Subject: Picking robot for our food-packing rental fleet

Hello,

We rent packing equipment to food plants for their busy seasons. We want to add a ceiling-mounted delta picking robot that hangs over a conveyor and moves small packs into trays. We would take 200 a year. Our units change hands often, are hosed down daily and get driven into things by people who have had them for a week.

It must carry 3 kg at the tool flange, gripper and goods together, over a circle of 1,100 mm. With 100 g goods we need 120 cycles a minute (25 mm up, 300 across, 25 down, and back), repeating within 0.5 mm. The goods need not be turned.

Our frames have three pads at 120 degrees. Each has three M16 holes in a straight line, 41 mm apart, with the middle one 426 mm from the centre. The flange must work from 1,030 to 1,210 mm below the pads. Roof beams leave 150 mm above the pads, cable plugs not counted. Our lift table takes 95 kg.

Grippers fit ISO 9409-1-31.5-4-M5 and use vacuum through a 6 mm hose. Our cabinets hold three 200 V drives for 1 kW servo motors, and a 24 V supply. Cables and vacuum arrive from above and must unplug.

Halls reach 30 °C and run two shifts. Protection is to be IP65, with no vents. If power fails the load must stay up, and staff must be able to free each arm from below. After a light knock the customer's own people should have it running again in ten minutes, without tools.

The maker will be a medium-sized machine builder with its own machining, sheet-metal, fabrication and assembly shops, and the usual suppliers of castings, forgings, mouldings, extrusions, heat treatment and finishing.

Regards,
Fleet engineering

**Design reasoning**

**What the working circle asks of the arms**

The goods need not be turned, so three arms and a platform that stays level are enough. There is no centre shaft and no wrist motor. I put the shoulders 150 mm from the centre and 382 below the pads, and the line through each pair's lower rod ends 55 from the tool axis. The hardest point is the far rim at the lowest height. With the flange 1,210 below the pads, the wrist is 645 mm inward of the shoulder and 819 below it, which is 1,042 mm away.

I choose rods of 812 mm between balls. An upper arm of 225 mm with its balls 30 below the tube would reach 227 + 812 = 1,039, which is too short. An arm of 295 gives 1,108 and leaves 66 mm before the linkage is straight. Over a cylinder 1,100 across and 210 high, the shoulders need 44.9 degrees up and 91.9 down, so I allow 45 and 95. The rods lean sideways by 43 degrees at the rim, and the joints allow 52.

Each arm drives a pair of rods 80 mm apart at both ends. That makes a true parallelogram, which keeps the tool level.

**Torque at the shoulder**

The cabinet fixes the motor at 1 kW: 3.2 N m at 3,000 rpm. A ratio of 38.5 gives 3.2 × 38.5 × 0.9 = 111 N m, rated as 110, and 467 deg/s. I limit peaks to 300 N m.

On the lower far rim the far rod pair has a lever of 193 mm about its shoulder. Static balance there gives that pair 1.7 times the weight and 2.8 times any sideways force. With about 3.8 kg at the platform:

- Holding takes 37 N × 1.7 × 0.193 = 12 N m.
- Accelerating sideways at 20 m/s² takes 76 × 2.8 × 0.193 = 41 N m.
- Rotor, pulleys and brake disc look like about 0.6 kg m² at the shoulder. At 77 rad/s² they take 46 N m.

The sum is 99 N m, just under the rated torque. The arm's own mass is not in it, but a short burst may draw more than the rated 110.

Motor and reducer in line would be the simplest drive. Reducer, motor, brake and encoder would then reach nearly 300 mm from the arm's plane, in a long pod hanging in the spray. Motors on a plate at pad level fail on height: a motor with its cable socket is 146 mm tall, and lid and connectors add some 35, against 150 allowed. So the motors lie on a tray inside the shell, 190 mm below the pads. A toothed belt takes each drive down to a planetary reducer on the shoulder axis. The pod with its cap then ends at 154.

The belt stage is 40 to 44 teeth and the reducer 35:1. On a 31.8 mm pitch radius the belt pulls 100 N at rated torque and under 300 at peak. The reducer is good for 200 N m rated, 360 accelerating and 500 in an emergency stop. A crossed roller bearing, 50 × 80 × 13, carries the arm by itself, which keeps the cartridge short.

The arm is clamped to its shaft by seven M6 screws through a friction shim: 7 × 15.5 kN × 0.5 × 14 mm = 760 N m. A brake of 4 N m behind each motor holds 4 × 38.5 = 154 N m at the shoulder. Three buttons under the shell release the brakes singly, on the cabinet's 24 V.

**Limbs that may be knocked off**

The upper arm is a 32 × 26 carbon tube bonded into milled 7075 ends. At peak torque the elbow force is 300 / 0.295 = 1,017 N. At the hub's mouth, 229 mm inboard, that bends the tube with 233 N m and 128 MPa. This has still to be checked against what the tube and its bonds can bear.

I estimate 900 N in a rod at rated torque with 3 kg, and 1,400 in a brake stop. A 12 × 9 high-modulus tube buckles at π² × 230,000 × 696 / 812² = 2,400 N. A 10 × 8 tube would buckle at 1,000 N and not survive the stop.

Bare, a broken tube would shed splinters that could cut someone or fall among the food. So each rod wears a tough heat-shrink sleeve, 1 mm thick. It is threaded on before the sockets and shrunk over 12 mm of each, where its hot-melt lining seals it. The six sleeves add 0.18 kg.

Springs across each rod pair are the usual way to hold open ball joints. Here they would trap food and add loose pieces. Instead, two acetal half liners close round each 16 mm ball, and a wire ring snaps them into the socket. A rod's own force runs along the rod, across the ring's release direction, so work does not pull it off. A side pull of about 120 N should. The rod goes back on by hand.

**A closed shell with three true bores**

A folded and welded stainless box would resist washing well. However, three gear seats would have to be machined true after welding, and every seam and flat would hold water. I choose a sand-cast A356 bowl with 7 mm walls, a thick rim and three blended pods. At 200 a year patterns suit it, and a die of this size would not be earned. The castings need 1.2 degrees of draft and even walls. The rim is machined first and locates the pod bores. An iron bowl would weigh about 80 kg instead of 30 and take the robot past the lift table's limit.

With no vents, heat must leave by conduction. The motor housings are finned extrusions bolted flat to a bare 10 mm aluminium tray, and three long ledges pass the heat into the bowl. With about 420 W of loss I estimate 83 °C at the tray in a 30 °C hall. A cut-out on the tray stops the robot at 90 °C, and belts, inner hose and floor leads are chosen for that.

Two lip seals run on each output shaft. Their track has to be hardened, which the model does not call for yet. O-rings close the cartridge noses and pod caps. Foam gaskets, squeezed from 3 to 2 mm, close lid, connector plate and button plate.

Shafts and rings are turned, hubs and platform are milled, and flat plates are laser cut. At 200 to 3,000 pieces a year none of these needs its own tool. Stators, rotors, reducers, bearings, brakes, encoders, pulleys, belts, carbon tubes, rod sleeves and connectors are bought.

**Cables, assembly and service**

One connector on top brings motor power. The other brings signals, 24 V and vacuum. No electric cable crosses a joint. A 6 mm hose leaves the floor and follows one arm, with 455 mm free over the elbow so that it spans the stretched arm.

The gear cartridges are built on the bench and slid into the pods from the cap side. Then the tray goes in, then the motors on their dowels, then the belts, which hang slack until the idlers are fitted. Lid, arms, platform and rods follow. A gauge pin through hub and housing holds each arm level while its encoder is zeroed. Later, belts are reached through the lid and pod caps, and the encoder cell from below.

**Check against the request**

- 3 kg at the flange: to be tested. Torque and rods suffice by the sums above, for a load centred near the flange. The ball studs' threads run at about four fifths of their fatigue limit by estimate and need an endurance run.
- 1,100 mm circle: met. Over the full 210 mm of height, 0.1 degree is left at the upper shoulder limit.
- Flange height: met, 1,016 to 1,226 mm below the pads against 1,030 to 1,210 asked.
- 120 cycles a minute: to be tested. It needs about 2.8 m/s at the tool. Mid-workspace allows about 4.5. On the lower rim this falls to about 1.5, but there a radial move is only starting or stopping.
- 0.5 mm repeatability: to be tested. Each arcminute of gear backlash is 0.09 mm at the elbow.
- Height above the pads: met, 123 mm with connector covers.
- Mass: met by estimate, 78 to 83 kg of the lift table's 95.
- Frame holes, tool flange, vacuum hose, drives, plugs from above: met, with 18 mm holes 41 apart and the middle one at 426, four M5 on 31.5, a 6 mm hose, three 200 V motors of 1 kW and two connectors on the lid.
- IP65, and two shifts at 30 °C: no vents, both to be tested.
- Load held without power: met, 154 N m against about 15 with the arm's own weight.
- Arms freed from below: met while the cabinet's 24 V is on, but missed in a full power failure, as the brakes need that supply to open. Before any robot goes out to a plant, the cabinet's 24 V line to it must get a back-up battery that can open an 11 W brake; its running time and its room in the cabinet have to be worked out, and the model does not have it yet.
- Running again in ten minutes: rods go on without tools; release force and time to be tested.

Some weak spots stay open. The rings do not release a rod that is pushed endwise, so a full-torque jam on the lower rim can break a rod. The 300 N m limit has to be lowered there until a jam stays under the rod's 2,400 N. A rod's sleeve has to hold the pieces and splinters together, and before any robot goes out rods have to be broken on test to prove that it does. The sleeve also hides cracks, so a rod is changed after such a jam. The end-stop pads rely on the stop circuit having removed peak torque, and after a hard hit they are changed. With rated torque still on, the upper stop ends just as the elbow reaches the bowl, so before release the stop must act sooner or the bowl's recess go deeper. One arm jogged alone to 95 degrees leaves under 1 mm at some sockets; the jog limit must come down toward the 91.9 that the work needs. The tray ledges and the pods' outer back corners are thick spots where the foundry must watch for shrinkage.



design.py (build123d, millimetres) builds the pieces and their assembly, and ends with product, the parts list, where each made piece names the folder of its shop programs. Part 1 of 3:

FILE: design.py
"""Ceiling-mounted three-arm delta picker: 3 kg, 1,100 mm workspace."""
from functools import cache
from math import acos, asin, atan2, cos, degrees, hypot, pi, radians, sin, sqrt, tan

from build123d import *


# Linkage. Each arm lies in a plane through the centre line; heights count from the bowl's rim.
ARMS = (0, 120, 240)
SHOULDER_R, SHOULDER_Z = 150, -382
UPPER_ARM, ELBOW_DROP = 295, 30
FOREARM, ROD_SPACING = 812, 80  # the rods of a pair stand as far apart at the platform as at the elbow, which keeps the tool level
WRIST_R = 55
SHOULDER_RANGE = (-45, 95)
SIDE_SWING = 52  # of a ball joint; the rim of the workspace asks 43
ROD_RUN = SHOULDER_R + UPPER_ARM - WRIST_R
ROD_LEAN = degrees(asin(ROD_RUN / FOREARM))
PLATFORM_Z = SHOULDER_Z - ELBOW_DROP - sqrt(FOREARM**2 - ROD_RUN**2)

# Bowl
DRAFT, EDGE_BREAK = 1.2, 0.4  # the cut edges of bowl and lid are broken, and drawn square
BOWL_R, BOWL_CENTRE, BOWL_WALL = 375, 14, 7
RIM_R, RIM_BORE_R, RIM_T = 400, 363, 35
LUG_R, LUG_W, LUG_FLANK, RIM_BLEND = 450, 100, 52, 45
LUG_HOLE_R, LUG_HOLE_D, LUG_HOLE_PITCH = 426, 18, 41
TAB_R, TAB_W, TAB_FLANK, TAB_CORNER = 429, 82, 58, 12
RECESS_W, RECESS_FLOOR, RECESS_SLOPE, RECESS_BLEND, RECESS_FLARE = 96, 297, 54, 20, 2
POD_R, POD_FRONT, POD_BACK, POD_BLEND, POD_EDGE = 62, 53, 145, 50, 4
BLEND_ARC, BLEND_RUN = 65, 40
POD_ROOM_R, POD_ROOM, POD_MOUTH = 54, (72, 136), 35  # the hollow follows the blends, which keeps the cast walls even
CAP_SEAT, CAP_T, CAP_CHAMFER = 142, 12, 10
FRONT_BORE, BACK_BORE, GEAR_SEAT, GEAR_THREAD, LEAD_IN = 92, 112, 69, 10.3, 0.8
INDEX_D, INDEX_DEPTH = 10, 15  # dowel holes in the rim, the datum of all three pods
TRAY_Z, TRAY_T, TRAY_R, TRAY_SCREW_R = -200, 10, 288, 278
LEDGE_R, LEDGE_T, LEDGE_ARC, TRAY_SCREW_ANGLES = 268, 12, 76, (27, 49, 71, 93)  # the ledges hand the motors' heat to the bowl
FLOOR_Z, FLOOR_T, FLOOR_HOLE_D, FLOOR_PAD_D, FLOOR_FACE_R = -355, 14, 76, 104, 56
BUTTON_PLATE_D, BUTTON_PLATE_T, BUTTON_PLATE_PCD, BUTTON_R = 110, 3, 101, 26
HOLDER_D, HOLDER_FLAT, HOLDER_MOUTH, CELL_SPRING_L = 20, 9.3, 17, 4
CELL_AT, CELL_D, CELL_L = 6, 14.5, 50.5  # size AA

# Gaskets of closed-cell EPDM foam, drawn at their free thickness; metal stops leave them a third less
GASKET_T, GASKET_GAP, GASKET_STOP_D = 3, 2, 15
HATCH_GROOVE, FLOOR_REBATE_D = (166, 194), 92
GASKET_SINK = (GASKET_T - GASKET_GAP) / 2

# Lid
LID_DOME = ((RIM_R - 0.5, 26), (60, 75))
LID_PANEL = ((360, 38), (102, 95))
LID_WALL, LID_RIM_W, LID_BOSS_D = 7, 7.5, 20
PANEL_WAIST, PANEL_CORNER = 201, 45
LID_SCREW_R, LID_SCREW_ANGLES, LID_PAD_Z, LID_PAD_D = 380, (-41, -19, 0, 19, 41), 35, 17
HATCH_Z = LID_PANEL[-1][1]
HATCH_D, HATCH_EAR_W, HATCH_RING_T = 160, 12, 18
PLATE_D, PLATE_T = 206, 8
CONNECTOR_L, CONNECTOR_W, CONNECTOR_H, CONNECTOR_PITCH = 86, 41, 20, 66
CONNECTOR_TURN, CONNECTOR_CUT, CONNECTOR_TAIL, CONNECTOR_GRID, CONNECTOR_FOOT = 60, (58, 28), 22, (70, 24), 7  # cut-out, tail and screws
SEALING_WASHER = (7.2, 4.1, 1)
TAIL_ROOM = 2  # the lid's ears are milled back this far beyond the plate's cut-outs

# Gear cartridge. Stations run along the shoulder axis, from the arm's plane toward the pod cap.
SLIP, WIDE_SLIP = 0.04, 0.1  # play of a close and of a loose pilot in its bore
NOSE, NOSE_D, NOSE_END = 21, 86, 24
SEAL_D, SEAL_OD, SEAL_W, SEAL_SEAT, SEAL_LEAD = 40, 52, 7, 36.5, (37, 4)  # seat and lead-in to DIN 3760
# In a jam on the rim of the workspace the rods give way before the main bearing reaches its static rating
MAIN_BEARING, MAIN_AT, MAIN_SHOULDERS = (50, 80, 13), 47, (58, 73)
# Its outer ring stays tight in the warm housing, and the reducer screws clamp it with about 35 kN: the clamp ring is ground to the measured gap plus the nip
MAIN_SHRINK, CLAMP_NIP = 0.04, 0.03
NUT_THREAD, NUT_PITCH, NUT_D, NUT_T, NUT_BEVEL, NUT_SLOT = 48, 1, 57, 6, 3.3, (5, 2)
# Twelve M5 clamp the shaft's collar to the planet carrier (590 N m by friction), and twelve the reducer and housing to the pod (720 N m)
COLLAR_D, COLLAR_PCD, COLLAR_GRIP, CARRIER_AT, CARRIER_PILOT, CARRIER_TAP = 71, 60, 3.7, 69, (40, 2.5), 9.6
GEAR_D, GEAR_AT, GEAR_RIM, GEAR_COVER, GEAR_END, GEAR_PCD, GEAR_RATIO = 110, 72.5, 105, 110, 112, 101, 35
GUARD_D, GUARD_BORE, GUARD_HEAD, GUARD_PCD, GUARD_TAP, WINDOW_SILL = 91, 75, (136.5, 143), 83, 7.6, 5
CAP_THREAD, CAP_PITCH, CAP_SPIGOT, CAP_FLOOR, SPANNER_HOLE = 95, 1.5, 5, 7, (4, 1.5)
NOSE_RING_AT, NOSE_GROOVE, CAP_GROOVE = 62, (89, 2.7), (109.7, 2.1)
CASE_GROOVE = (84.2, 1.15)  # diameter and depth of the rebate whose O-ring shuts the grease room behind the housing
MAIN_END = MAIN_AT + MAIN_BEARING[2]

# End stops: a lug on the hub's tail swings in a track round the nose, with a curved pad of hard polyurethane on each flank. The stop circuit takes the torque off as an arm leaves its range.
# A pad of 280 mm2 and 1.35 kN/mm takes the 30 J of an arm at full speed in 10 degrees, at 335 N m; with rated torque still on, in 14 degrees at 465 N m. It is changed after such a hit.
STOP_TURN, STOP_R, STOP_TOP, STOP_FOOT_W, BULGE_ROOM, OVERRUN = 245, (30, 46), 39, 34, 1.5, 2
BUFFER_SPREAD, BUFFER_SKEW, BUFFER_BACK = 35, 12, 7  # a pad's middle from the lug's; each end face is turned from that middle, then set off from the axis
BUFFER_PIN, BUFFER_PIN_TURN, BUFFER_GRIP = (4, 24), 16, 0.2
ZERO_R, ZERO_D, ZERO_DEPTH = 41.5, 5, 4  # a gauge pin through the lug into the nose holds the arm level while its encoder is zeroed
TRACK_R, TRACK_FLOOR, BUFFER_T, BUFFER_BEVEL = STOP_R[0] - BULGE_ROOM, STOP_TOP + BULGE_ROOM, STOP_TOP - NOSE, NOSE_END - NOSE

# Belt stage, HTD 5M: 44 / 40 x 35 = 38.5 : 1; the belt pulls 100 N at rated and 300 N at peak torque
BELT_PITCH, BELT_TEETH, BELT_W, BELT_BACK, PITCH_LINE, TOOTH_R = 5, 142, 20, 1.7, 0.57, 1.49
MOTOR_TEETH, GEAR_TEETH, GROOVE_R, GROOVE_DEPTH, GROOVE_FLARE, GROOVE_TIP = 40, 44, 1.6, 2.2, 6, 0.48
PULLEY_AT, PULLEY_W, PULLEY_BORE = 113.5, 22, 19
FLANGE_D, FLANGE_T, WASHER_D, WASHER_T = 70, 1, 26, 3
IDLER_D, IDLER_W, IDLER_OUT, TAKE_UP = 40, 24, 9.5, 9
ANGLE_LEG, ANGLE_T, ANGLE_W, IDLER_DROP, IDLER_SLOTS = 50, 10, 40, 26, (22, 40)
KEYS = {19: (6, 18, 3.5, 2.8), 14: (5, 12, 3, 2.3)}  # DIN 6885 by shaft: width, length, depth in shaft and hub
BELT_MID = PULLEY_AT + PULLEY_W / 2
ANGLE_AT = BELT_MID + IDLER_W / 2 + 1.5

# Servo motor, 1 kW, in a finned extrusion whose sole lies on the tray
MOTOR_FACE, MOTOR_L, MOTOR_D, MOTOR_WALL, MOTOR_IN = 106, 106, 100, 14, 16
SOLE_DROP, SOLE_W, SOLE_T, FOOT_SCREW_Y = 52, 124, 12, 56
FOOT_DOWEL, DOWEL_FIT, DOWEL_SLOT = (6, 16), 0.02, 1  # two dowels are pressed into the tray; the sole takes one in a hole, and one in a slot that points at it
FIN_T, FIN_TOP, FIN_YS = 3, 64, (8, 19, 30, 41)
STATOR_D, STATOR_BORE, STATOR_SHRINK, STATOR_SLOT, STACK_L, ROTOR_BORE = 85, 50, 0.09, (4.1, 2.5), 55, 28
FRONT_BEARING, REAR_BEARING = (25, 47, 12), (17, 35, 10)
SHIELD_T, SHIELD_PCD, WAVE_H, PILOT_H = 12, 92.5, 1.5, 2
BRAKE_D, BRAKE_BORE, BRAKE_L, BRAKE_PCD, BRAKE_SHAFT = 80, 27, 32, 70, 14
ENCODER_D, ENCODER_L, ENCODER_PCD, ENCODER_SHAFT, ENCODER_PILOT, ENCODER_PLATE_T, ENCODER_EAR = 38, 22, 46, 10, 20, 6, 2.5
MOTOR_BACK = MOTOR_FACE - MOTOR_L
STACK_END = MOTOR_FACE - MOTOR_WALL - 10
STACK_MID = STACK_END - STACK_L / 2
REAR_AT = MOTOR_BACK + 3 - REAR_BEARING[2]
BRAKE_AT = MOTOR_BACK - SHIELD_T
BRAKE_KEY_AT = BRAKE_AT - 9
ENCODER_AT = BRAKE_AT - BRAKE_L - ENCODER_PLATE_T
GRUB_AT = ENCODER_AT - ENCODER_L - 3.5
SOCKET_AT, SOCKET_FLAT, SOCKET_PAD, SOCKET_THREAD, SOCKET_RISE, SOCKET_REACH = MOTOR_BACK + 15, 48.5, 32, 20, 32, 26

# What stands on the tray
TRAY_TOP = TRAY_Z + TRAY_T
MOTOR_R, MOTOR_Z = SHOULDER_R - MOTOR_IN, TRAY_TOP + SOLE_DROP
BOARD_W, BOARD_T, BOARD_GRID, STANDOFF_H = 96, 1.6, 84, 15  # stainless posts keep the board in the air, away from the warm tray
CABLE_HOLE_R, CABLE_HOLE_D, PLUG_HOLE_D, EARTH_AT = 95, 14, 32, (-100, -22)
CUTOUT_AT, CUTOUT_H, CUTOUT_STUD, CUTOUT_TABS = (-90, 15), 12, 6, 9

# Upper arm
TUBE_D, TUBE_BORE, BOND_GAP = 32, 26, 0.15
HUB_W, HUB_H, HUB_L, HUB_END_H, HUB_END_FLAT, FACET_LAND = 40, 54, 66, 38, 16, 0.3
HUB_TAIL, HUB_TAIL_H, HUB_TAIL_T, HUB_SOCKET = 24, 28, 16, 40
HUB_PCD, HUB_PILOT, HUB_RECESS, HUB_CAP_D, HUB_CAP_T = 28, 14, 9.5, 40, 3
# Seven M6 at 15.5 kN clamp the hub to its shaft through a diamond-coated shim between bare faces: 760 N m at a friction of 0.5. The dowel only clocks it.
SHIM_T = 0.15
SHAFT_FACE = HUB_W / 2 + SHIM_T
ELBOW_L, ELBOW_W, ELBOW_EDGE, ELBOW_FLOOR = 28, 40, 9, 3
ELBOW_BEVEL = (4, 7)  # with the round foot it leaves the sleeves room to swing
ELBOW_END = UPPER_ARM + ELBOW_EDGE
TUBE_L = ELBOW_END - ELBOW_FLOOR - HUB_L + HUB_SOCKET

# Ball joints and rods; stations run from the ball's centre along the stud. Two half liners close round each ball; one takes the rod's push and one its pull,
# each backed by the socket's wall.
# A wire ring keeps them on the ball and snaps into the socket. Pulled off with about 120 N, or swung too far with 1.5 N m, a rod comes away; the stud's neck bears 28 N m.
ROD_D, ROD_BORE = 12, 9  # a rod buckles at 2,400 N, and is changed after a crash
SKIN_T, SKIN_LAP, SKIN_STEP = 1, 12, 4  # the shrunk sleeve that holds a broken rod together, and its lap over each socket
SOCKET_D, SOCKET_NECK, SLEEVE_D, SLEEVE, ROD_SEAT = 24, 10, 16, (14, 22, 50), 22
BALL_D, BALL_PLAY, BALL_FLAT, JOINT_KEY = 16, 0.03, 7.4, 4
STUD_NECK, STUD_ROOT, STUD_TAPER, STUD_D, STUD_SEAT, STUD_THREAD = 6, 1, (11, 17), 8, 8, 8
STUD_COLLAR, STUD_RIM, STUD_PILOT = 11, 1, 3.5
SOCKET_FACE, SOCKET_LEAD, SOCKET_WELL = 4, 1, (9, -8.5)  # the well clears the ball's crown: diameter and floor
LINER_D, LINER, LINER_STEP, LINER_KEY = 19, (-7, 5.5), -5.4, (16.6, 13.6)
LINER_NOSE, LINER_SCOOP = 1.5, (16, 1.3)  # the scoop clears the stud's swing: diameter and floor
SNAP_AT, SNAP_WIRE, SNAP_CATCH, SNAP_GAP, SNAP_ROOM = -3.6, 1.2, 0.3, 20, 0.05  # the ring's gap in degrees
ROD_L = FOREARM - 2 * ROD_SEAT
KEY_FLOOR = LINER[0] - WIDE_SLIP
SNAP_R = (LINER_D - SNAP_WIRE) / 2 + SNAP_CATCH
STUD_REACH = (ROD_SPACING - ELBOW_W) / 2
STUD_SHOULDER = STUD_REACH + STUD_PILOT
STUD_UNDERCUT, STUD_WAIST = (6.8, 1.2, 0.5), (4.7, 7.5, 1.5)  # diameter, width and corner radius
STUD_END = STUD_SHOULDER + STUD_WAIST[1] + STUD_THREAD

# Platform and tool
PLATFORM_T, SPOKE_W, SPOKE_END, PLATFORM_HUB_D, SPOKE_BEVEL = 12, 30, 6, 42, 1
BOSS_D, BOSS_H, BOSS_FOOT = 31, 35, (35, 4)
BOSS_SPIGOT_D, NIPPLE_NECK = 12, (6.5, 3)
AIR_BORE, PORT_Z, PORT_TURN, PORT_D, PORT_PITCH, PORT_CORE, PORT_TIP = 5, 20, 120, 9.728, 0.907, 8.8, 2.65  # port G1/8
FITTING_OUT, HOSE_D = 14, 6
TOOL_D, TOOL_PCD, TOOL_RECESS, TOOL_FACE = 40, 31.5, (20, 3), -9  # tool flange ISO 9409-1-31.5-4-M5
TOOL_RING_GAP = 1.15
STUB_T, STUB_D, STUB_L, NIPPLE_D, NIPPLE_L, CUP_D, CUP_H = 4, 12, 24, 8, 7, 18, 16
RIM_HEIGHT = STUB_L + CUP_H - TOOL_FACE - PLATFORM_Z

# ISO metric screws: coarse pitch, clearance hole, cap head diameter, key size
PITCH = {3: 0.5, 4: 0.7, 5: 0.8, 6: 1, 8: 1.25, 10: 1.5}
CLEAR = {3: 3.4, 4: 4.5, 5: 5.5, 6: 6.6, 8: 9, 10: 11}
HEAD = {3: 5.5, 4: 7, 5: 8.5, 6: 10, 8: 13, 10: 16}
KEY = {3: 2.5, 4: 3, 5: 4, 6: 5, 8: 6, 10: 8}
UP, DOWN = (Align.CENTER, Align.CENTER, Align.MIN), (Align.CENTER, Align.CENTER, Align.MAX)


def polar(r, angle):
    return r * cos(radians(angle)), r * sin(radians(angle))


def turned(x, y, angle):
    return polar(hypot(x, y), degrees(atan2(y, x)) + angle)


def ring_of(pcd, count, start=0):
    """Places on a bolt circle."""
    return [polar(pcd / 2, start + 360 * k / count) for k in range(count)]


def axis_plane(z, r=SHOULDER_R):
    """Frame of a drive axis of the first arm: X up, Y outward, Z along the axis from the arm's plane toward the pod cap."""
    return Plane((r, 0, z), x_dir=(0, 0, 1), z_dir=(0, 1, 0))


LID_SCREWS = [polar(LID_SCREW_R, arm + a) for arm in ARMS for a in LID_SCREW_ANGLES]
LUG_HOLES = [turned(LUG_HOLE_R, k * LUG_HOLE_PITCH, arm + 60) for arm in ARMS for k in (-1, 0, 1)]
INDEX_HOLES = ring_of(2 * LID_SCREW_R, 3, 60)
TRAY_SCREWS = [polar(TRAY_SCREW_R, arm + a) for arm in ARMS for a in TRAY_SCREW_ANGLES]
FLOOR_SCREWS = ring_of(BUTTON_PLATE_PCD, 6, 30)
REDUCER_SCREWS, GEAR_DOWEL = ring_of(GEAR_PCD, 12, 15), ring_of(GEAR_PCD, 1)
COLLAR_SCREWS = ring_of(COLLAR_PCD, 12)
GUARD_SCREWS = [polar(GUARD_PCD / 2, a) for a in (95, 180, 265)]
SPANNER_HOLES = [polar(POD_R - CAP_CHAMFER / 2, a) for a in (155, 205)]
ZERO_HOLE = [polar(ZERO_R, STOP_TURN)]
BUFFER_HOLE = [polar(sum(STOP_R) / 2, -BUFFER_PIN_TURN)]
BUFFER_PINS = [polar(sum(STOP_R) / 2, STOP_TURN + side * (BUFFER_SPREAD - BUFFER_PIN_TURN)) for side in (-1, 1)]
HUB_SCREWS = [polar(HUB_PCD / 2, a) for a in (0, 45, 135, 180, 225, 270, 315)]
HUB_DOWELS = ring_of(HUB_PCD, 1, 90)
SHIELD_SCREWS = ring_of(SHIELD_PCD, 4, 45)
BRAKE_SCREWS = ring_of(BRAKE_PCD, 3)
ENCODER_SCREWS = ring_of(ENCODER_PCD, 2)
TOOL_SCREWS, TOOL_DOWEL = ring_of(TOOL_PCD, 4, 45), ring_of(TOOL_PCD, 1)
BUTTONS, BULKHEAD = [polar(BUTTON_R, a) for a in (0, 180, 270)], polar(BUTTON_R, 90)
STANDOFFS = ring_of(BOARD_GRID * sqrt(2), 4, 45)
SOLE_SCREWS = [(s * FOOT_SCREW_Y, z) for s in (-1, 1) for z in (MOTOR_BACK + 14, MOTOR_FACE - 14)]
SOLE_DOWELS = [(s * FOOT_SCREW_Y, MOTOR_FACE - MOTOR_L / 2 + 15 * s) for s in (-1, 1)]
FOOT_SCREWS, FOOT_DOWELS = ([turned(MOTOR_R + y, z, arm) for arm in ARMS for y, z in places] for places in (SOLE_SCREWS, SOLE_DOWELS))
IDLER_SCREWS = [turned(SHOULDER_R + IDLER_OUT, ANGLE_AT + z, arm) for arm in ARMS for z in IDLER_SLOTS]
MOTOR_CENTRE, IDLER_CENTRE = (MOTOR_Z - SHOULDER_Z, -MOTOR_IN), (TRAY_TOP - IDLER_DROP - SHOULDER_Z, IDLER_OUT)
HOSE_HOLE, PLUG_HOLE = polar(CABLE_HOLE_R, 70), polar(CABLE_HOLE_R, 305)
CONNECTORS = ring_of(CONNECTOR_PITCH, 2, CONNECTOR_TURN + 90)
CONNECTOR_HOLES = [(i * CONNECTOR_GRID[0] / 2, j * CONNECTOR_GRID[1] / 2) for i in (-1, 1) for j in (-1, 1)]
# Each connector's inner two screws end in the plate; its outer two pass on into ears of the lid, and hold the plate from under the covers.
CONNECTOR_SCREWS, HATCH_SCREWS = ([turned(x, y + s * CONNECTOR_PITCH / 2, CONNECTOR_TURN) for s in (1, -1) for x, y in CONNECTOR_HOLES if y * s * row > 0] for row in (-1, 1))
CENTRE = [(0, 0)]


def stepped(start, *steps, edge=0.5, bore=False):
    """A turned contour as (diameter, station) points: steps of (diameter, end station), with every standing corner chamfered."""
    way, points = -1 if bore else 1, []
    for k, (d, end) in enumerate(steps):
        rises = (max(way * (d - steps[j][0]) / 2, 0) if 0 <= j < len(steps) else edge for j in (k - 1, k + 1))
        first, last = (rise if rise < edge + 0.2 else edge for rise in rises)
        points += [(d - 2 * way * first, start), (d, start + first), (d, end - last), (d - 2 * way * last, end)]
        start = end
    return list(dict.fromkeys((round(d, 4), round(z, 4)) for d, z in points))


# Contours of the turned pieces
NUT_ROOM_D, NUT_ROOM_AT = NUT_D + 1.4, MAIN_AT - NUT_T - 0.5
GEAR_HOUSING = ([(NOSE_D, NOSE), *stepped(NOSE_END - 0.5, (FRONT_BORE - SLIP, GEAR_SEAT), (GEAR_D, GEAR_AT))[1:]],
                [*stepped(NOSE, (SEAL_OD, SEAL_SEAT), (46, NUT_ROOM_AT), bore=True), (NUT_ROOM_D - 2 * NUT_BEVEL - 0.4, NUT_ROOM_AT),
                 *stepped(NUT_ROOM_AT + NUT_BEVEL - 0.2, (NUT_ROOM_D, MAIN_AT - 1), (MAIN_SHOULDERS[1], MAIN_AT), (MAIN_BEARING[1] - MAIN_SHRINK, MAIN_END), edge=0.4, bore=True)[1:-1],
                 *stepped(MAIN_END, (MAIN_BEARING[1], GEAR_AT - CASE_GROOVE[1]), (CASE_GROOVE[0], GEAR_AT), edge=0.4, bore=True)[1:]])
OUTPUT_SHAFT = [*stepped(HUB_W / 2 - 4, (HUB_PILOT - SLIP, SHAFT_FACE), (SEAL_D, MAIN_AT))[:3], (SEAL_LEAD[0], SHAFT_FACE),
                *stepped(HUB_W / 2 + SEAL_LEAD[1] - 0.5, (SEAL_D, MAIN_AT - NUT_T), (NUT_THREAD, MAIN_AT + 0.3), (MAIN_BEARING[0] + 0.01, MAIN_END), (MAIN_SHOULDERS[0], MAIN_END + 1),
                         (COLLAR_D, CARRIER_AT), (CARRIER_PILOT[0] - 0.02, CARRIER_AT + CARRIER_PILOT[1]))[1:]]
SHAFT_RELIEFS = ((SEAL_D, SEAL_D - 0.6, MAIN_AT - NUT_T), (NUT_THREAD, NUT_THREAD - 1.5, MAIN_AT + 0.3))  # from, down to and shoulder; for wheel and threading tool
RELIEF_W = 1.5
BEARING_NUT = ([(NUT_D - 2 * NUT_BEVEL, MAIN_AT - NUT_T), *stepped(MAIN_AT - NUT_T + NUT_BEVEL - 0.3, (NUT_D, MAIN_AT), edge=0.3)[1:]],
               [(NUT_THREAD, MAIN_AT - NUT_T), (NUT_THREAD, MAIN_AT)])
CLAMP_END = CARRIER_AT + CLAMP_NIP
CLAMP_RING = (stepped(MAIN_END, (MAIN_BEARING[1] - WIDE_SLIP, CLAMP_END), edge=0.3), stepped(MAIN_END, (MAIN_SHOULDERS[1], CLAMP_END), edge=0.3, bore=True))
BELT_GUARD = (stepped(GEAR_COVER, (GUARD_D, GUARD_HEAD[0]), (CAP_THREAD, GUARD_HEAD[1]), edge=1), stepped(GEAR_COVER, (GUARD_BORE, GUARD_HEAD[1]), bore=True))
CAP_CORE = CAP_THREAD - 1.6
POD_CAP = ([*stepped(-CAP_SPIGOT, (BACK_BORE - WIDE_SLIP, 0), (2 * POD_R, 1))[:3], (2 * POD_R, 0), (2 * POD_R, CAP_T - CAP_CHAMFER), (2 * (POD_R - CAP_CHAMFER), CAP_T)],
           stepped(-CAP_SPIGOT, (CAP_CORE, CAP_FLOOR), edge=1, bore=True)[:2] + [(CAP_CORE, CAP_FLOOR), (0, CAP_FLOOR)])
CAP_THREAD_END = CAP_FLOOR - 2 * CAP_PITCH
MOTOR_BORE = [*stepped(MOTOR_BACK, (STATOR_D, STACK_END - STACK_L), bore=True)[:3],
              *stepped(STACK_END - STACK_L, (STATOR_D - STATOR_SHRINK, STACK_END), (STATOR_D - 5, MOTOR_FACE - MOTOR_WALL), (FRONT_BEARING[1] + 0.03, MOTOR_FACE - 2), (37, MOTOR_FACE), bore=True)[1:]]
END_SHIELD = (stepped(BRAKE_AT - PILOT_H, (MOTOR_D, MOTOR_BACK), (STATOR_D - WIDE_SLIP, MOTOR_BACK + 3)),
              stepped(BRAKE_AT - PILOT_H, (BRAKE_D, BRAKE_AT), (27, REAR_AT - WAVE_H), (REAR_BEARING[1], MOTOR_BACK + 3), bore=True))
ENCODER_PLATE = (stepped(0, (BRAKE_D, ENCODER_PLATE_T), (BRAKE_BORE - SLIP, ENCODER_PLATE_T + PILOT_H)), stepped(0, (ENCODER_PILOT, ENCODER_PLATE_T + PILOT_H), bore=True))
MOTOR_SHAFT = stepped(GRUB_AT - 3.5, (ENCODER_SHAFT - 0.02, ENCODER_AT), (BRAKE_SHAFT - 0.02, REAR_AT - 1), (REAR_BEARING[0] + 0.01, MOTOR_BACK + 3), (21, STACK_END - STACK_L),
                      (ROTOR_BORE - SLIP, STACK_END), (31, MOTOR_FACE - MOTOR_WALL), (FRONT_BEARING[0] + 0.01, MOTOR_FACE), (24.5, PULLEY_AT - FLANGE_T),
                      (PULLEY_BORE - 0.02, PULLEY_AT + PULLEY_W + FLANGE_T - 0.3), edge=0.4)
HUB_CAP = stepped(0, (12, HUB_RECESS - HUB_CAP_T), (HUB_CAP_D + 0.08, HUB_RECESS), edge=0.3)
BALL_ROOT = sqrt((BALL_D - BALL_PLAY) ** 2 - STUD_NECK**2) / 2
STUD_SHANK = [(STUD_NECK, BALL_ROOT), (STUD_NECK, STUD_TAPER[0]), (STUD_D, STUD_TAPER[1]), (STUD_COLLAR, STUD_REACH - STUD_RIM), (STUD_COLLAR, STUD_REACH),
              (STUD_D - 0.01, STUD_REACH), (STUD_D - 0.01, STUD_SHOULDER - 0.2), (6, STUD_SHOULDER + 0.8), (6, STUD_END - 0.7), (4.6, STUD_END)]
SOCKET_ROOT = sqrt(SOCKET_D**2 - SOCKET_NECK**2) / 2
SOCKET_SHANK = [(SOCKET_NECK, SOCKET_ROOT), (SOCKET_NECK, SLEEVE[0]), (SLEEVE_D, SLEEVE[1]), (SLEEVE_D, SLEEVE[2] - 0.5), (SLEEVE_D - 1, SLEEVE[2])]
CUP_LINER = [(LINER_D - 0.6, LINER_STEP), (LINER_D, LINER_STEP + 0.3), (LINER_D, LINER[1] - LINER_NOSE), (LINER_D - 2 * LINER_NOSE, LINER[1])]
LINER_GROOVE = (LINER_D - 2 * (SNAP_WIRE + SNAP_ROOM), [SNAP_AT + side * (SNAP_WIRE / 2 + SNAP_ROOM) for side in (-1, 1)])
# The ring bears on a ramp of 45 degrees, which draws the liners onto their step and lets go under overload.
SNAP_D, RAMP_END = LINER_D + 2 * SNAP_CATCH + 0.2, SNAP_AT + SNAP_R + SNAP_WIRE / sqrt(2) - LINER_D / 2
SNAP_GROOVE = [(SNAP_D, LINER_GROOVE[1][0]), (SNAP_D, RAMP_END - (SNAP_D - LINER_D) / 2), (LINER_D - 1, RAMP_END + 0.5)]
TOOL_BOSS = stepped(-PLATFORM_T / 2 + 1, (BOSS_SPIGOT_D - WIDE_SLIP, PLATFORM_T / 2), (BOSS_FOOT[0], PLATFORM_T / 2 + BOSS_FOOT[1]), (BOSS_D, PLATFORM_T / 2 + BOSS_H), edge=0.7)
# The stub's pilot has the wider play, so that pilot and dowel enter the flange together.
TOOL_STUB = stepped(-STUB_L - NIPPLE_L, (NIPPLE_D, -STUB_L), (STUB_D, -STUB_T), (TOOL_D, 0), (TOOL_RECESS[0] - WIDE_SLIP, TOOL_RECESS[1] - TOOL_RING_GAP), edge=0.3)


def drilled(places, d, start, end, plane=Plane.XY):
    """Plain holes or threads along a plane's normal, to be taken from a piece."""
    low, high = sorted((start, end))
    return [Solid.make_cylinder(d / 2, high - low, Plane(plane.from_local_coords((x, y, low)), plane.x_dir, plane.z_dir)) for x, y in places]


def section(outside, bore=None):
    """Half the section of a turned piece, from its contours."""
    bore = bore or [(0, outside[0][1]), (0, outside[-1][1])]
    closed = [(0, outside[-1][1])] * (bore[-1][0] == 0)
    with BuildSketch(Plane.XZ) as half:
        Polygon(*[(d / 2, z) for d, z in dict.fromkeys([*outside, *closed, *bore[::-1]])], align=None)
    return half.sketch


def ring(outer, inner, start, end):
    """Half the section of a plain ring."""
    low, high = sorted((start, end))
    return section([(outer, low), (outer, high)], [(inner, low), (inner, high)])


@cache
def globe(wall=0):
    """The bowl's sphere with the three arm recesses; with a wall, the room inside it."""
    slope = radians(RECESS_SLOPE)
    outward, downhill = Vector(sin(slope), 0, -cos(slope)), Vector(-cos(slope), 0, -sin(slope))
    floor = Plane(Vector(0, 0, BOWL_CENTRE) + outward * (RECESS_FLOOR - wall), x_dir=(0, 1, 0), z_dir=downhill)
    with BuildPart() as recess:
        with BuildSketch(floor) as shape:
            half, depth = RECESS_W / 2 + wall, 100
            mouth = half + depth * tan(radians(RECESS_FLARE))
            Polygon((-half, 0), (half, 0), (mouth, depth), (-mouth, depth), align=None)
            fillet(shape.vertices().group_by(Axis.Y)[0], RECESS_BLEND + wall)
        extrude(amount=250, both=True)
    with BuildPart() as body:
        with Locations((0, 0, BOWL_CENTRE)):
            Sphere(BOWL_R - wall, rotation=(0, 0, -30))
        with PolarLocations(0, 3):
            add(recess.part, mode=Mode.SUBTRACT)
        fillet(body.edges(Select.NEW), RECESS_BLEND - wall)
    return body.part


def pod_outline(r, station):
    """A pod's hollow seen along its axis: a half round under a drafted outer side and an inner side that turns into the bowl's floor."""
    x, y = polar(r, 90 + DRAFT)
    height = 190
    top = y + (height - x) * tan(radians(DRAFT))
    with BuildSketch(axis_plane(SHOULDER_Z).offset(station)) as outline:
        with BuildLine():
            ThreePointArc((x, y), (-r, 0), (x, -y))
            blend = JernArc((x, -y), polar(1, -DRAFT), POD_BLEND + POD_R - r, -BLEND_ARC)
            lip = blend @ 1 + (blend % 1) * BLEND_RUN
            Polyline(blend @ 1, lip, (height, lip.Y), (height, top), (x, y))
        make_face()
    return outline.sketch


def pod_end(station, way):
    """The drafted plane of a pod's end wall, facing along (1) or against (-1) its axis."""
    return Plane((SHOULDER_R, station, SHOULDER_Z), z_dir=(0, way, -tan(radians(DRAFT))))


def flare(wall, sphere=BOWL_R, blend=POD_BLEND):
    """All that lies behind a flat wall of a pod, with the blend by which that wall runs into the sphere."""
    centre, r, far = Vector(0, 0, BOWL_CENTRE), sphere - 0.3, 600
    gap = (wall.origin - centre).dot(wall.z_dir)
    upward = (Vector(0, 0, 1) - wall.z_dir * wall.z_dir.Z).normalized()
    with BuildPart() as body:
        with BuildSketch(Plane(centre, x_dir=upward, z_dir=upward.cross(wall.z_dir))) as shape:
            Circle(r)
            Rectangle(far, far, align=Align.MIN, mode=Mode.INTERSECT)
            Rectangle(far, gap, align=Align.MIN)
            fillet([v for v in shape.vertices() if abs(v.Y - gap) < 0.01 and 1 < v.X < r], blend)
        revolve(axis=Axis(centre, wall.z_dir))
    return body.part


@cache
def pod():
    """One drive pod with its blends."""
    inner, outer, skirt, height = SHOULDER_R - POD_R, SHOULDER_R + POD_R, 60, 180
    with BuildPart() as body:
        with BuildSketch(axis_plane(SHOULDER_Z)):
            with BuildLine():
                ThreePointArc(polar(POD_R, 90 + DRAFT), (-POD_R, 0), polar(POD_R, -90 - DRAFT))
                blend = JernArc(polar(POD_R, -90 - DRAFT), polar(1, -DRAFT), POD_BLEND, -BLEND_ARC)
                Polyline(blend @ 1, blend @ 1 + (blend % 1) * BLEND_RUN, (height, -POD_R - skirt - 5), (height, POD_R + skirt + 5),
                         (POD_R / 2, POD_R + skirt + 5), polar(POD_R, 90 + DRAFT))
            make_face()
        extrude(amount=POD_BACK + 2 * skirt)
        with BuildSketch(Plane.XY.offset(SHOULDER_Z + height)):
            front = POD_FRONT - height * tan(radians(DRAFT))
            Polygon((inner + 5, front), (outer - 3, front), (outer + skirt, front + skirt), (outer + skirt, POD_BACK + skirt),
                    (inner - skirt, POD_BACK + skirt), (inner - skirt, front + 20), align=None)
        extrude(amount=-height - POD_R - 1, taper=DRAFT, mode=Mode.INTERSECT)
        add(flare(Plane((outer - 0.1, 0, SHOULDER_Z), z_dir=(1, 0, -tan(radians(DRAFT))))), mode=Mode.INTERSECT)
        add(flare(pod_end(POD_BACK, 1)), mode=Mode.INTERSECT)
        fillet([e for e in body.edges() if (e @ 0.5).Y < GEAR_SEAT and (e @ 0.5).Z < SHOULDER_Z], POD_EDGE)
    return body.part


def rim_outline():
    """The rim flange with three mounting lugs and three plain tabs."""
    with BuildSketch() as outline:
        Circle(RIM_R)
        for reach, width, flank, start in ((LUG_R, LUG_W, LUG_FLANK, 60), (TAB_R, TAB_W, TAB_FLANK, 0)):
            root = width / 2 + (reach - RIM_BORE_R) / tan(radians(flank))
            with PolarLocations(0, 3, start):
                Polygon((RIM_BORE_R, -root), (reach, -width / 2), (reach, width / 2), (RIM_BORE_R, root), align=None)
        fillet([v for v in outline.vertices() if TAB_R < hypot(v.X, v.Y) < LUG_R], TAB_CORNER)
        fillet([v for v in outline.vertices() if hypot(v.X, v.Y) < RIM_R + 1], RIM_BLEND)
    return outline.sketch


@cache
def bowl_outside():
    with BuildPart() as body:
        add(globe())
        split(bisect_by=Plane.XY.offset(-RIM_T), keep=Keep.BOTTOM)
        extrude(rim_outline(), amount=-RIM_T, taper=DRAFT)
        fillet([e for e in body.edges().filter_by_position(Axis.Z, -RIM_T - 0.01, -RIM_T + 0.01) if hypot((e @ 0.5).X, (e @ 0.5).Y) < BOWL_R], 5)
        with PolarLocations(0, 3):
            add(pod())
    return body.part


@cache
def bowl_room(stock=0):
    """The hollow of bowl and pods, less the tray's ledges and the floor pad."""
    with BuildPart() as pocket:
        extrude(pod_outline(POD_ROOM_R, 0), amount=POD_BACK + POD_MOUTH)
        split(bisect_by=pod_end(POD_ROOM[0], -1), keep=Keep.BOTTOM)
        add(flare(pod_end(POD_ROOM[1], 1), BOWL_R - BOWL_WALL, POD_MOUTH), mode=Mode.INTERSECT)
    with BuildPart() as ledge:
        with BuildSketch(Plane.XZ):
            Polygon((LEDGE_R, TRAY_Z - LEDGE_T), (BOWL_R, TRAY_Z - LEDGE_T), (BOWL_R, TRAY_Z - 3), (TRAY_R, TRAY_Z - 3), (TRAY_R, TRAY_Z + stock), (LEDGE_R, TRAY_Z + stock), align=None)
        revolve(axis=Axis.Z, revolution_arc=LEDGE_ARC)
    with BuildPart() as room:
        add(globe(BOWL_WALL))
        split(bisect_by=Plane.XY.offset(-RIM_T + BOWL_WALL), keep=Keep.BOTTOM)
        with Locations((0, 0, -RIM_T + BOWL_WALL)):
            Cylinder(RIM_BORE_R, RIM_T, align=UP)
        with PolarLocations(0, 3):
            add(pocket.part)
        with PolarLocations(0, 3, 60 - LEDGE_ARC / 2):
            add(ledge.part, mode=Mode.SUBTRACT)
        with Locations((0, 0, FLOOR_Z + FLOOR_T)):
            Cone(FLOOR_PAD_D / 2 + 20, FLOOR_PAD_D / 2, 20, align=DOWN, mode=Mode.SUBTRACT)
    return room.part


def make_bowl():
    with BuildPart() as seats:
        with Locations(axis_plane(SHOULDER_Z).offset(CAP_SEAT)):
            Cylinder(POD_R + 1, 20, align=UP)
            Cylinder(BACK_BORE / 2, CAP_SEAT - GEAR_SEAT, align=DOWN)
            Cone(BACK_BORE / 2, BACK_BORE / 2 + LEAD_IN, LEAD_IN, align=DOWN)
        with Locations(axis_plane(SHOULDER_Z).offset(GEAR_SEAT)):
            Cylinder(FRONT_BORE / 2, GEAR_SEAT - POD_FRONT + 3, align=DOWN)
            Cone(FRONT_BORE / 2, FRONT_BORE / 2 + LEAD_IN, LEAD_IN, align=DOWN)
            with Locations(*REDUCER_SCREWS):
                Cylinder(2.5, GEAR_THREAD, align=DOWN)
            with Locations(*GEAR_DOWEL):
                Cylinder(4.98 / 2, 7, align=DOWN)
    with BuildPart() as bowl:
        add(bowl_outside())
        add(bowl_room(), mode=Mode.SUBTRACT)
        with PolarLocations(0, 3):
            add(seats.part, mode=Mode.SUBTRACT)
        add([*drilled(LUG_HOLES, LUG_HOLE_D, 0, -RIM_T),
             *drilled(LID_SCREWS, 10, 0, -22),
             *drilled(INDEX_HOLES, INDEX_D, 0, -INDEX_DEPTH),
             *drilled(TRAY_SCREWS, 8, TRAY_Z, TRAY_Z - LEDGE_T),
             *drilled(CENTRE, 2 * FLOOR_FACE_R, FLOOR_Z - 10, FLOOR_Z),
             *drilled(CENTRE, FLOOR_REBATE_D, FLOOR_Z, FLOOR_Z + GASKET_GAP),
             *drilled(CENTRE, FLOOR_HOLE_D, FLOOR_Z + GASKET_GAP, FLOOR_Z + FLOOR_T),
             *drilled(FLOOR_SCREWS, 4, FLOOR_Z, FLOOR_Z + 9)], mode=Mode.SUBTRACT)
    return bowl.part


def dome(edge, crown, drop=0, inset=0):
    """A spherical cap through two (radius, height) points, on a drafted skirt; lowered by drop and trimmed by inset."""
    (r0, z0), (r1, z1) = edge, crown
    centre = (r1**2 + z1**2 - r0**2 - z0**2) / (2 * (z1 - z0))
    rim, lean = r0 - inset, tan(radians(2 if inset else DRAFT))
    with BuildPart() as body:
        with Locations((0, 0, -10)):
            Cone(rim + (z0 + 10) * lean, rim - (z1 - drop - z0) * lean, z1 - drop + 10, align=UP, rotation=(0, 0, 60))
        with Locations((0, 0, centre - drop)):
            Sphere(hypot(r0, z0 - centre), rotation=(0, 0, 60), mode=Mode.INTERSECT)
    return body.part


def panel(wall=0):
    """The lid's raised three-lobed panel; with a wall, the hollow under it."""
    x, y = polar(LID_PANEL[0][0], PANEL_CORNER)
    bite = ((x - PANEL_WAIST) ** 2 + y**2) / (2 * (x - PANEL_WAIST))
    with BuildPart() as body:
        add(dome(*LID_PANEL, wall))
        with Locations((0, 0, 60)), PolarLocations(PANEL_WAIST + bite, 3):
            Cone(bite + wall - 3, bite + wall + 3, 160, mode=Mode.SUBTRACT)
    return body.part


LID_SPOTS = [Rot(0, 0, arm + a) * Pos(LID_SCREW_R, 0) for arm in ARMS for a in LID_SCREW_ANGLES]


def lid_room():
    """The hollow under the lid, less the screw bosses and the ring round the hatch."""
    with BuildPart() as room:
        add(dome(*LID_DOME, LID_WALL, LID_RIM_W))
        add(panel(LID_WALL))
        with BuildSketch(Plane.XY.offset(-11)), Locations(*LID_SPOTS):
            SlotCenterPoint((LID_BOSS_D / 2, 0), (0, 0), LID_BOSS_D)
        extrude(amount=50, taper=-2, mode=Mode.SUBTRACT)
        with Locations((0, 0, HATCH_Z - HATCH_RING_T)):
            Cone(PLATE_D / 2 - 3, PLATE_D / 2, HATCH_RING_T, align=UP, mode=Mode.SUBTRACT)
    return room.part


def hatch_outline(z):
    """The opening under the connector plate, with four ears for its screws."""
    with BuildSketch(Plane.XY.offset(z)) as outline:
        Circle(HATCH_D / 2)
        for i in (-1, 1):
            for j in (-1, 1):
                x, y = i * CONNECTOR_GRID[0] / 2, j * (CONNECTOR_PITCH + CONNECTOR_GRID[1]) / 2
                SlotCenterPoint(turned(x + 20 * i, y + 15 * j, CONNECTOR_TURN), turned(x, y, CONNECTOR_TURN), HATCH_EAR_W, mode=Mode.SUBTRACT)
        fillet([v for v in outline.vertices() if hypot(v.X, v.Y) > HATCH_D / 2 - 0.01 and abs(v.Y) > 0.01], 5)
    return outline.sketch


def lid_outside(stock=0):
    with BuildPart() as lid:
        add(dome(*LID_DOME))
        add(panel())
        split(bisect_by=Plane.XY.offset(GASKET_GAP - stock))
        with Locations((0, 0, HATCH_Z + stock)):
            Cone(LID_PANEL[1][0] - 0.5, LID_PANEL[1][0] - 1, 8, align=DOWN)
        with Locations((0, 0, LID_PAD_Z + stock / 2)), Locations(*LID_SPOTS):
            Cone(LID_PAD_D / 2 + 0.4, LID_PAD_D / 2, 12, align=DOWN)
        extrude(hatch_outline(HATCH_Z + 5), amount=-HATCH_RING_T - 5, taper=2, mode=Mode.SUBTRACT)
    return lid.part


def make_lid():
    with BuildPart() as lid:
        add(lid_outside())
        add(lid_room(), mode=Mode.SUBTRACT)
        revolve(ring(HATCH_GROOVE[1], HATCH_GROOVE[0], HATCH_Z - GASKET_GAP, HATCH_Z), Axis.Z, mode=Mode.SUBTRACT)
        extrude(Pos(0, 0, HATCH_Z) * connector_cutouts(TAIL_ROOM), amount=-HATCH_RING_T - 1, mode=Mode.SUBTRACT)
        add([*drilled(LID_SCREWS, CLEAR[10], 0, LID_PAD_Z), *drilled(HATCH_SCREWS, 4, HATCH_Z, HATCH_Z - 12)], mode=Mode.SUBTRACT)
    return lid.part


def disc(d, thickness, *holes):
    """A flat round blank with holes given as (places, diameter)."""
    with BuildPart() as blank:
        with BuildSketch():
            Circle(d / 2)
            for places, size in holes:
                with Locations(*places):
                    Circle(size / 2, mode=Mode.SUBTRACT)
        extrude(amount=thickness)
    return blank.part


def make_lid_gasket():
    return disc(2 * RIM_R - 1, GASKET_T, (CENTRE, 2 * RIM_BORE_R + 8), (LID_SCREWS, GASKET_STOP_D + 0.4))


def make_gasket_stop():
    return disc(GASKET_STOP_D, GASKET_GAP, (CENTRE, 10.5))


def make_hatch_gasket():
    return disc(HATCH_GROOVE[1] - 1, GASKET_T, (CENTRE, HATCH_GROOVE[0] + 1))


def make_floor_gasket():
    return disc(FLOOR_REBATE_D - 1, GASKET_T, (CENTRE, FLOOR_HOLE_D + 1))


def make_button_plate():
    with BuildPart() as plate:
        add(disc(BUTTON_PLATE_D, BUTTON_PLATE_T, ([*BUTTONS, BULKHEAD], 12.3), (FLOOR_SCREWS, CLEAR[4])))
        with BuildSketch():  # a flat keeps the cell holder from turning with its cap
            Circle(HOLDER_D / 2 + 0.2)
            with Locations((HOLDER_FLAT + 0.2, 0)):
                Rectangle(2, HOLDER_D, align=(Align.MIN, Align.CENTER), mode=Mode.SUBTRACT)
        extrude(amount=BUTTON_PLATE_T, mode=Mode.SUBTRACT)
    return plate.part


def connector_cutouts(room=0):
    with BuildSketch() as cutouts:
        with Locations(*CONNECTORS):
            RectangleRounded(*(side + 2 * room for side in CONNECTOR_CUT), 4.5 + room, rotation=CONNECTOR_TURN)
    return cutouts.sketch


def make_connector_plate():
    with BuildPart() as plate:
        Cylinder(PLATE_D / 2, PLATE_T, align=UP)
        extrude(connector_cutouts(), amount=PLATE_T, mode=Mode.SUBTRACT)
        add(drilled(CONNECTOR_SCREWS, 4, 0, PLATE_T) + drilled(HATCH_SCREWS, CLEAR[4], 0, PLATE_T), mode=Mode.SUBTRACT)
    return plate.part


def tray_outline():
    """Notches for the arm recesses, windows for belts and idlers, holes for the air, and two holes for grommets."""
    with BuildSketch() as outline:
        Circle(TRAY_R)
        with PolarLocations(0, 3):
            with Locations((TRAY_R, 0)):
                RectangleRounded(178, 140, 20, mode=Mode.SUBTRACT)
            with Locations((SHOULDER_R + 9, BELT_MID + 5)):
                RectangleRounded(124, 40, 4, mode=Mode.SUBTRACT)
        with PolarLocations(215, 3, 78):
            Circle(24, mode=Mode.SUBTRACT)
        for place, d in ((HOSE_HOLE, CABLE_HOLE_D), (PLUG_HOLE, PLUG_HOLE_D)):
            with Locations(place):
                Circle(d / 2, mode=Mode.SUBTRACT)
        fillet([v for v in outline.vertices() if hypot(v.X, v.Y) > TRAY_R - 0.01], 10)
    return outline.sketch


def make_drive_tray():
    with BuildPart() as tray:
        extrude(tray_outline(), amount=TRAY_T)
        for places, d in ((TRAY_SCREWS, CLEAR[8]), (FOOT_SCREWS, 6), (FOOT_DOWELS, FOOT_DOWEL[0] - DOWEL_FIT), (IDLER_SCREWS, 8), (STANDOFFS, 3), ([CUTOUT_AT], 4), ([EARTH_AT], CLEAR[5])):
            add(drilled(places, d, 0, TRAY_T), mode=Mode.SUBTRACT)
    return tray.part


def stop_sector(middle, skew, offset):
    """A piece of the ring in which lug and buffers lie; each end is turned from its middle by skew, and lies offset beyond the axis."""
    with BuildSketch() as outline:
        Circle(STOP_R[1])
        Circle(STOP_R[0], mode=Mode.SUBTRACT)
        Polygon(*[turned(r, side * offset, 180 + side * skew) for side in (-1, 1) for r in (HUB_W / 2, POD_R)[::-side]], align=None, mode=Mode.INTERSECT)
    return outline.sketch.rotate(Axis.Z, middle - 180)

def buffer_outline():
    return stop_sector(0, BUFFER_SKEW, BUFFER_BACK)


def make_stop_buffer():  # pushed onto its pin, either way up; its bevel follows the nose's, so that the stop face backs all of its end
    with BuildPart() as buffer:
        extrude(buffer_outline(), amount=BUFFER_T / 2, both=True)
        revolve(section(stepped(-BUFFER_T / 2, (2 * STOP_R[1], BUFFER_T / 2), edge=BUFFER_BEVEL)).rotate(Axis.Z, 180), Axis.Z, mode=Mode.INTERSECT)
        add(drilled(BUFFER_HOLE, BUFFER_PIN[0] - BUFFER_GRIP, -BUFFER_T, BUFFER_T), mode=Mode.SUBTRACT)
    return buffer.part


def stop_track():
    """What is cut from the nose for the lug to swing in; each end lies flat against a buffer just beyond the arm's range."""
    tip, far = BUFFER_BACK, FRONT_BORE
    up, down = (STOP_TURN + end + side * (OVERRUN + BUFFER_SPREAD + BUFFER_SKEW) for end, side in zip(SHOULDER_RANGE, (-1, 1)))
    with BuildSketch() as track:
        Circle(POD_R)
        Circle(TRACK_R, mode=Mode.SUBTRACT)
        Polygon(turned(0, tip, down), turned(far, tip, down), polar(2 * far, (up + down) / 2 + 180), turned(far, -tip, up), turned(0, -tip, up), align=None, mode=Mode.SUBTRACT)
        fillet([v for v in track.vertices() if hypot(v.X, v.Y) < TRACK_R + 0.01 and abs(v.Y) > 1], 2.1)
    return track.sketch


def make_gear_housing():
    with BuildPart() as housing:
        revolve(section(*GEAR_HOUSING), Axis.Z)
        revolve(ring(FRONT_BORE, NOSE_GROOVE[0], NOSE_RING_AT - NOSE_GROOVE[1] / 2, NOSE_RING_AT + NOSE_GROOVE[1] / 2), Axis.Z, mode=Mode.SUBTRACT)
        extrude(stop_track(), amount=TRACK_FLOOR, dir=(0, 0, 1), mode=Mode.SUBTRACT)
        add([*drilled(REDUCER_SCREWS, CLEAR[5], GEAR_SEAT, GEAR_AT), *drilled(GEAR_DOWEL, 5.02, GEAR_SEAT, GEAR_AT),
             *drilled(ZERO_HOLE, ZERO_D, TRACK_FLOOR, TRACK_FLOOR + ZERO_DEPTH)], mode=Mode.SUBTRACT)
    return housing.part


def make_output_shaft():
    with BuildPart() as shaft:
        revolve(section(OUTPUT_SHAFT), Axis.Z)
        for d, floor, shoulder in SHAFT_RELIEFS:
            revolve(ring(d + 0.5, floor, shoulder - RELIEF_W, shoulder), Axis.Z, mode=Mode.SUBTRACT)
        add([*drilled(HUB_SCREWS, 6, SHAFT_FACE, SHAFT_FACE + 11), *drilled(HUB_DOWELS, 6.02, SHAFT_FACE, SHAFT_FACE + 11),
             *drilled(COLLAR_SCREWS, CLEAR[5], MAIN_END, CARRIER_AT)], mode=Mode.SUBTRACT)
        add(drilled(COLLAR_SCREWS, HEAD[5] + 0.5, MAIN_END, CARRIER_AT - COLLAR_GRIP), mode=Mode.SUBTRACT)
    return shaft.part


def make_bearing_nut():  # with four slots for a socket
    with BuildPart() as body:
        revolve(section(*BEARING_NUT), Axis.Z)
        with BuildSketch(Plane.XY.offset(MAIN_AT)), PolarLocations(NUT_D / 2, 4):
            Rectangle(2 * NUT_SLOT[1], NUT_SLOT[0])
        extrude(amount=-NUT_T, mode=Mode.SUBTRACT)
    return body.part


def make_clamp_ring():  # the reducer's spigot presses it on the main bearing's outer ring
    with BuildPart() as body:
        revolve(section(*CLAMP_RING), Axis.Z)
    return body.part


def make_belt_guard():  # it stands closer to the belt than a tooth is high, so that none can jump, and carries the pod cap
    with BuildPart() as guard:
        revolve(section(*BELT_GUARD), Axis.Z)
        with Locations((WINDOW_SILL, 0, GUARD_HEAD[0])):
            Box(GUARD_D, CAP_THREAD, GUARD_HEAD[0] - GEAR_COVER, align=(Align.MIN, Align.CENTER, Align.MAX), mode=Mode.SUBTRACT)
        add(drilled(GUARD_SCREWS, CLEAR[4], GEAR_COVER, GUARD_HEAD[1]), mode=Mode.SUBTRACT)
    return guard.part


def make_pod_cap():
    with BuildPart() as cap:
        revolve(section(*POD_CAP), Axis.Z)
        revolve(ring(BACK_BORE, CAP_GROOVE[0], (-CAP_SPIGOT - CAP_GROOVE[1]) / 2, (-CAP_SPIGOT + CAP_GROOVE[1]) / 2), Axis.Z, mode=Mode.SUBTRACT)
        add(drilled(CENTRE, CAP_THREAD, -CAP_SPIGOT, CAP_THREAD_END), mode=Mode.SUBTRACT)
        add(drilled(SPANNER_HOLES, *SPANNER_HOLE, CAP_T), mode=Mode.SUBTRACT)  # for a face spanner
    return cap.part


def pitch_r(teeth):
    return teeth * BELT_PITCH / 2 / pi


def hub_keyway(bore, start, end):
    width, _, _, depth = KEYS[bore]
    return Solid.make_box(bore / 2 + depth, width, end - start, Plane((0, -width / 2, start)))


def shaft_keyway(d, station):
    width, length, depth, _ = KEYS[d]
    with BuildSketch(Plane.YZ.offset(d / 2 - depth)) as slot:
        with Locations((0, station)):
            SlotOverall(length, width, rotation=90)
    return slot.sketch


def make_end_washer():
    return disc(WASHER_D, WASHER_T, (CENTRE, CLEAR[6]))


def motor_profile(stock=0):
    """The extrusion: a barrel with cooling fins on a broad sole."""
    with BuildSketch() as outline:
        Circle(MOTOR_D / 2)
        with Locations((-SOLE_DROP - stock, 0)):
            Rectangle(SOLE_T + stock, SOLE_W, align=(Align.MIN, Align.CENTER))
            Rectangle(SOLE_DROP, 0.8 * MOTOR_D, align=(Align.MIN, Align.CENTER))
        with Locations(*[(0, s * y) for y in FIN_YS for s in (-1, 1)]):
            Rectangle(FIN_TOP, FIN_T, align=(Align.MIN, Align.CENTER))
    return outline.sketch


def dowel_slot():
    """The slot in the sole that squares the motor to its belt, whatever the distance of the dowels."""
    (y0, z0), (y1, z1) = SOLE_DOWELS
    with BuildSketch(Plane.YZ.offset(-SOLE_DROP)) as slot:
        with Locations((y1, z1)):
            SlotCenterToCenter(DOWEL_SLOT, FOOT_DOWEL[0] + SLIP, rotation=degrees(atan2(z1 - z0, y1 - y0)))
    return slot.sketch


def make_motor_housing():
    with BuildPart() as housing:
        extrude(Pos(0, 0, MOTOR_BACK) * motor_profile(), amount=MOTOR_L, dir=(0, 0, 1))
        revolve(section(MOTOR_BORE), Axis.Z, mode=Mode.SUBTRACT)
        with Locations((SOCKET_FLAT, 0, MOTOR_BACK)):
            Box(FIN_TOP, MOTOR_D, SOCKET_PAD, align=(Align.MIN, Align.CENTER, Align.MIN), mode=Mode.SUBTRACT)
        extrude(dowel_slot(), amount=SOLE_T, mode=Mode.SUBTRACT)
        add([*drilled(SHIELD_SCREWS, 4, MOTOR_BACK, MOTOR_BACK + 13),
             *drilled(SOLE_SCREWS, CLEAR[6], -SOLE_DROP, SOLE_T - SOLE_DROP, Plane.YZ), *drilled(SOLE_DOWELS[:1], FOOT_DOWEL[0] + DOWEL_FIT, -SOLE_DROP, SOLE_T - SOLE_DROP, Plane.YZ),
             *drilled([(0, STACK_MID)], 6, STATOR_D / 2 - 2, MOTOR_D / 2, Plane.YZ), *drilled([(0, SOCKET_AT)], SOCKET_THREAD, STATOR_D / 2 - 2, MOTOR_D / 2, Plane.YZ)], mode=Mode.SUBTRACT)
    return housing.part


def make_end_shield():
    with BuildPart() as shield:
        revolve(section(*END_SHIELD), Axis.Z)
        add(drilled(SHIELD_SCREWS, CLEAR[4], BRAKE_AT - PILOT_H, MOTOR_BACK) + drilled(BRAKE_SCREWS, 4, BRAKE_AT, MOTOR_BACK - 0.5), mode=Mode.SUBTRACT)
    return shield.part


def make_motor_shaft():
    with BuildPart() as shaft:
        revolve(section(MOTOR_SHAFT), Axis.Z)
        for d, station in ((PULLEY_BORE, BELT_MID), (BRAKE_SHAFT, BRAKE_KEY_AT)):
            extrude(shaft_keyway(d, station), amount=5, mode=Mode.SUBTRACT)
        with Locations((ENCODER_SHAFT / 2, 0, GRUB_AT)):  # flat for the encoder's set screw
            Box(1, ENCODER_SHAFT, 4, mode=Mode.SUBTRACT)
        add(drilled(CENTRE, 6, MOTOR_SHAFT[-1][1], MOTOR_SHAFT[-1][1] - 15), mode=Mode.SUBTRACT)
    return shaft.part


def make_encoder_plate():  # its spigot enters the brake, and its bore takes the encoder's
    with BuildPart() as plate:
        revolve(section(*ENCODER_PLATE), Axis.Z)
        add(drilled(BRAKE_SCREWS, CLEAR[4], 0, ENCODER_PLATE_T) + drilled(ENCODER_SCREWS, 3, 0, ENCODER_PLATE_T), mode=Mode.SUBTRACT)
    return plate.part


def make_idler_bracket():  # an angle that slides on the tray and hangs the idler through its window; X points down
    with BuildPart() as bracket:
        with BuildSketch(Plane.XZ):
            Rectangle(ANGLE_LEG, ANGLE_T, align=Align.MIN)
            Rectangle(ANGLE_T, ANGLE_LEG, align=Align.MIN)
        extrude(amount=ANGLE_W / 2, both=True)
        with BuildSketch(Plane.YZ), Locations(*[(0, z) for z in IDLER_SLOTS]):
            SlotCenterToCenter(2 * TAKE_UP, CLEAR[8])
        extrude(amount=ANGLE_T, mode=Mode.SUBTRACT)
        add(drilled([(ANGLE_T + IDLER_DROP, 0)], 10, 0, ANGLE_T), mode=Mode.SUBTRACT)
    return bracket.part


def hub_outline():
    """The hub seen along the shoulder axis: X up, Y toward the elbow."""
    side = [(HUB_TAIL_H / 2, -HUB_TAIL), (HUB_H / 2, 0), (HUB_END_H / 2, HUB_L)]
    with BuildSketch() as outline:
        Polygon(*side, *[(-x, y) for x, y in side[::-1]], align=None)
    return outline.sketch


def stop_lug():
    """The lug that backs the two buffers, seen along the shoulder axis."""
    return stop_sector(STOP_TURN, BUFFER_SPREAD - BUFFER_SKEW, -BUFFER_BACK)


def stop_foot():
    """The low step round the lug on which the buffers lie."""
    return stop_sector(STOP_TURN, 0, STOP_FOOT_W / 2)


def tail_outline():
    """The hub's outline with the tail on which the lug stands."""
    with BuildSketch() as outline:
        Rectangle(STOP_R[1], STOP_FOOT_W, rotation=STOP_TURN, align=(Align.MIN, Align.CENTER))
        Circle(STOP_R[1], mode=Mode.INTERSECT)
        add(hub_outline())
        fillet([v for v in outline.vertices() if abs(abs(turned(v.X, v.Y, -STOP_TURN)[1]) - STOP_FOOT_W / 2) < 0.01 and hypot(v.X, v.Y) < STOP_R[0]], 5.5)
    return outline.sketch


def make_arm_hub():
    with BuildPart() as hub:
        extrude(hub_outline(), amount=HUB_W / 2, both=True)
        across = Vector(HUB_L, (HUB_H - HUB_END_FLAT) / 2).normalized()
        for i, k in ((1, 1), (1, -1), (-1, 1), (-1, -1)):  # four facets run out from the ridges to an eight-sided end
            split(bisect_by=Plane((i * (HUB_H / 2 + FACET_LAND), 0, k * HUB_W / 2), z_dir=(i * across.X, across.Y, k)), keep=Keep.BOTTOM)
        extrude(Pos(0, 0, HUB_W / 2) * (tail_outline() - hub_outline()), amount=HUB_TAIL_T, dir=(0, 0, -1))
        extrude(Pos(0, 0, HUB_W / 2) * stop_foot(), amount=NOSE - HUB_W / 2, dir=(0, 0, 1))
        extrude(Pos(0, 0, NOSE) * stop_lug(), amount=BUFFER_T, dir=(0, 0, 1))
        add(drilled(ZERO_HOLE, ZERO_D, 0, STOP_TOP) + drilled(BUFFER_PINS, BUFFER_PIN[0] - 0.02, 0, NOSE), mode=Mode.SUBTRACT)
        floor = HUB_RECESS - HUB_W / 2
        add([*drilled(CENTRE, TUBE_D + BOND_GAP, HUB_SOCKET - HUB_L, -HUB_L, Plane.XZ), *drilled(CENTRE, HUB_CAP_D, -HUB_W / 2, floor),
             *drilled(CENTRE, HUB_PILOT, HUB_W / 2 - 4.5, HUB_W / 2),
             *drilled(HUB_SCREWS, CLEAR[6], floor, HUB_W / 2), *drilled(HUB_DOWELS, 5.98, HUB_W / 2 - 10, HUB_W / 2)], mode=Mode.SUBTRACT)
    return hub.part


def make_hub_cap():
    with BuildPart() as cap:
        revolve(section(HUB_CAP), Axis.Z)
        add(drilled(CENTRE, 5, 0, HUB_RECESS), mode=Mode.SUBTRACT)  # an M5 screw jacks the cap out
    return cap.part
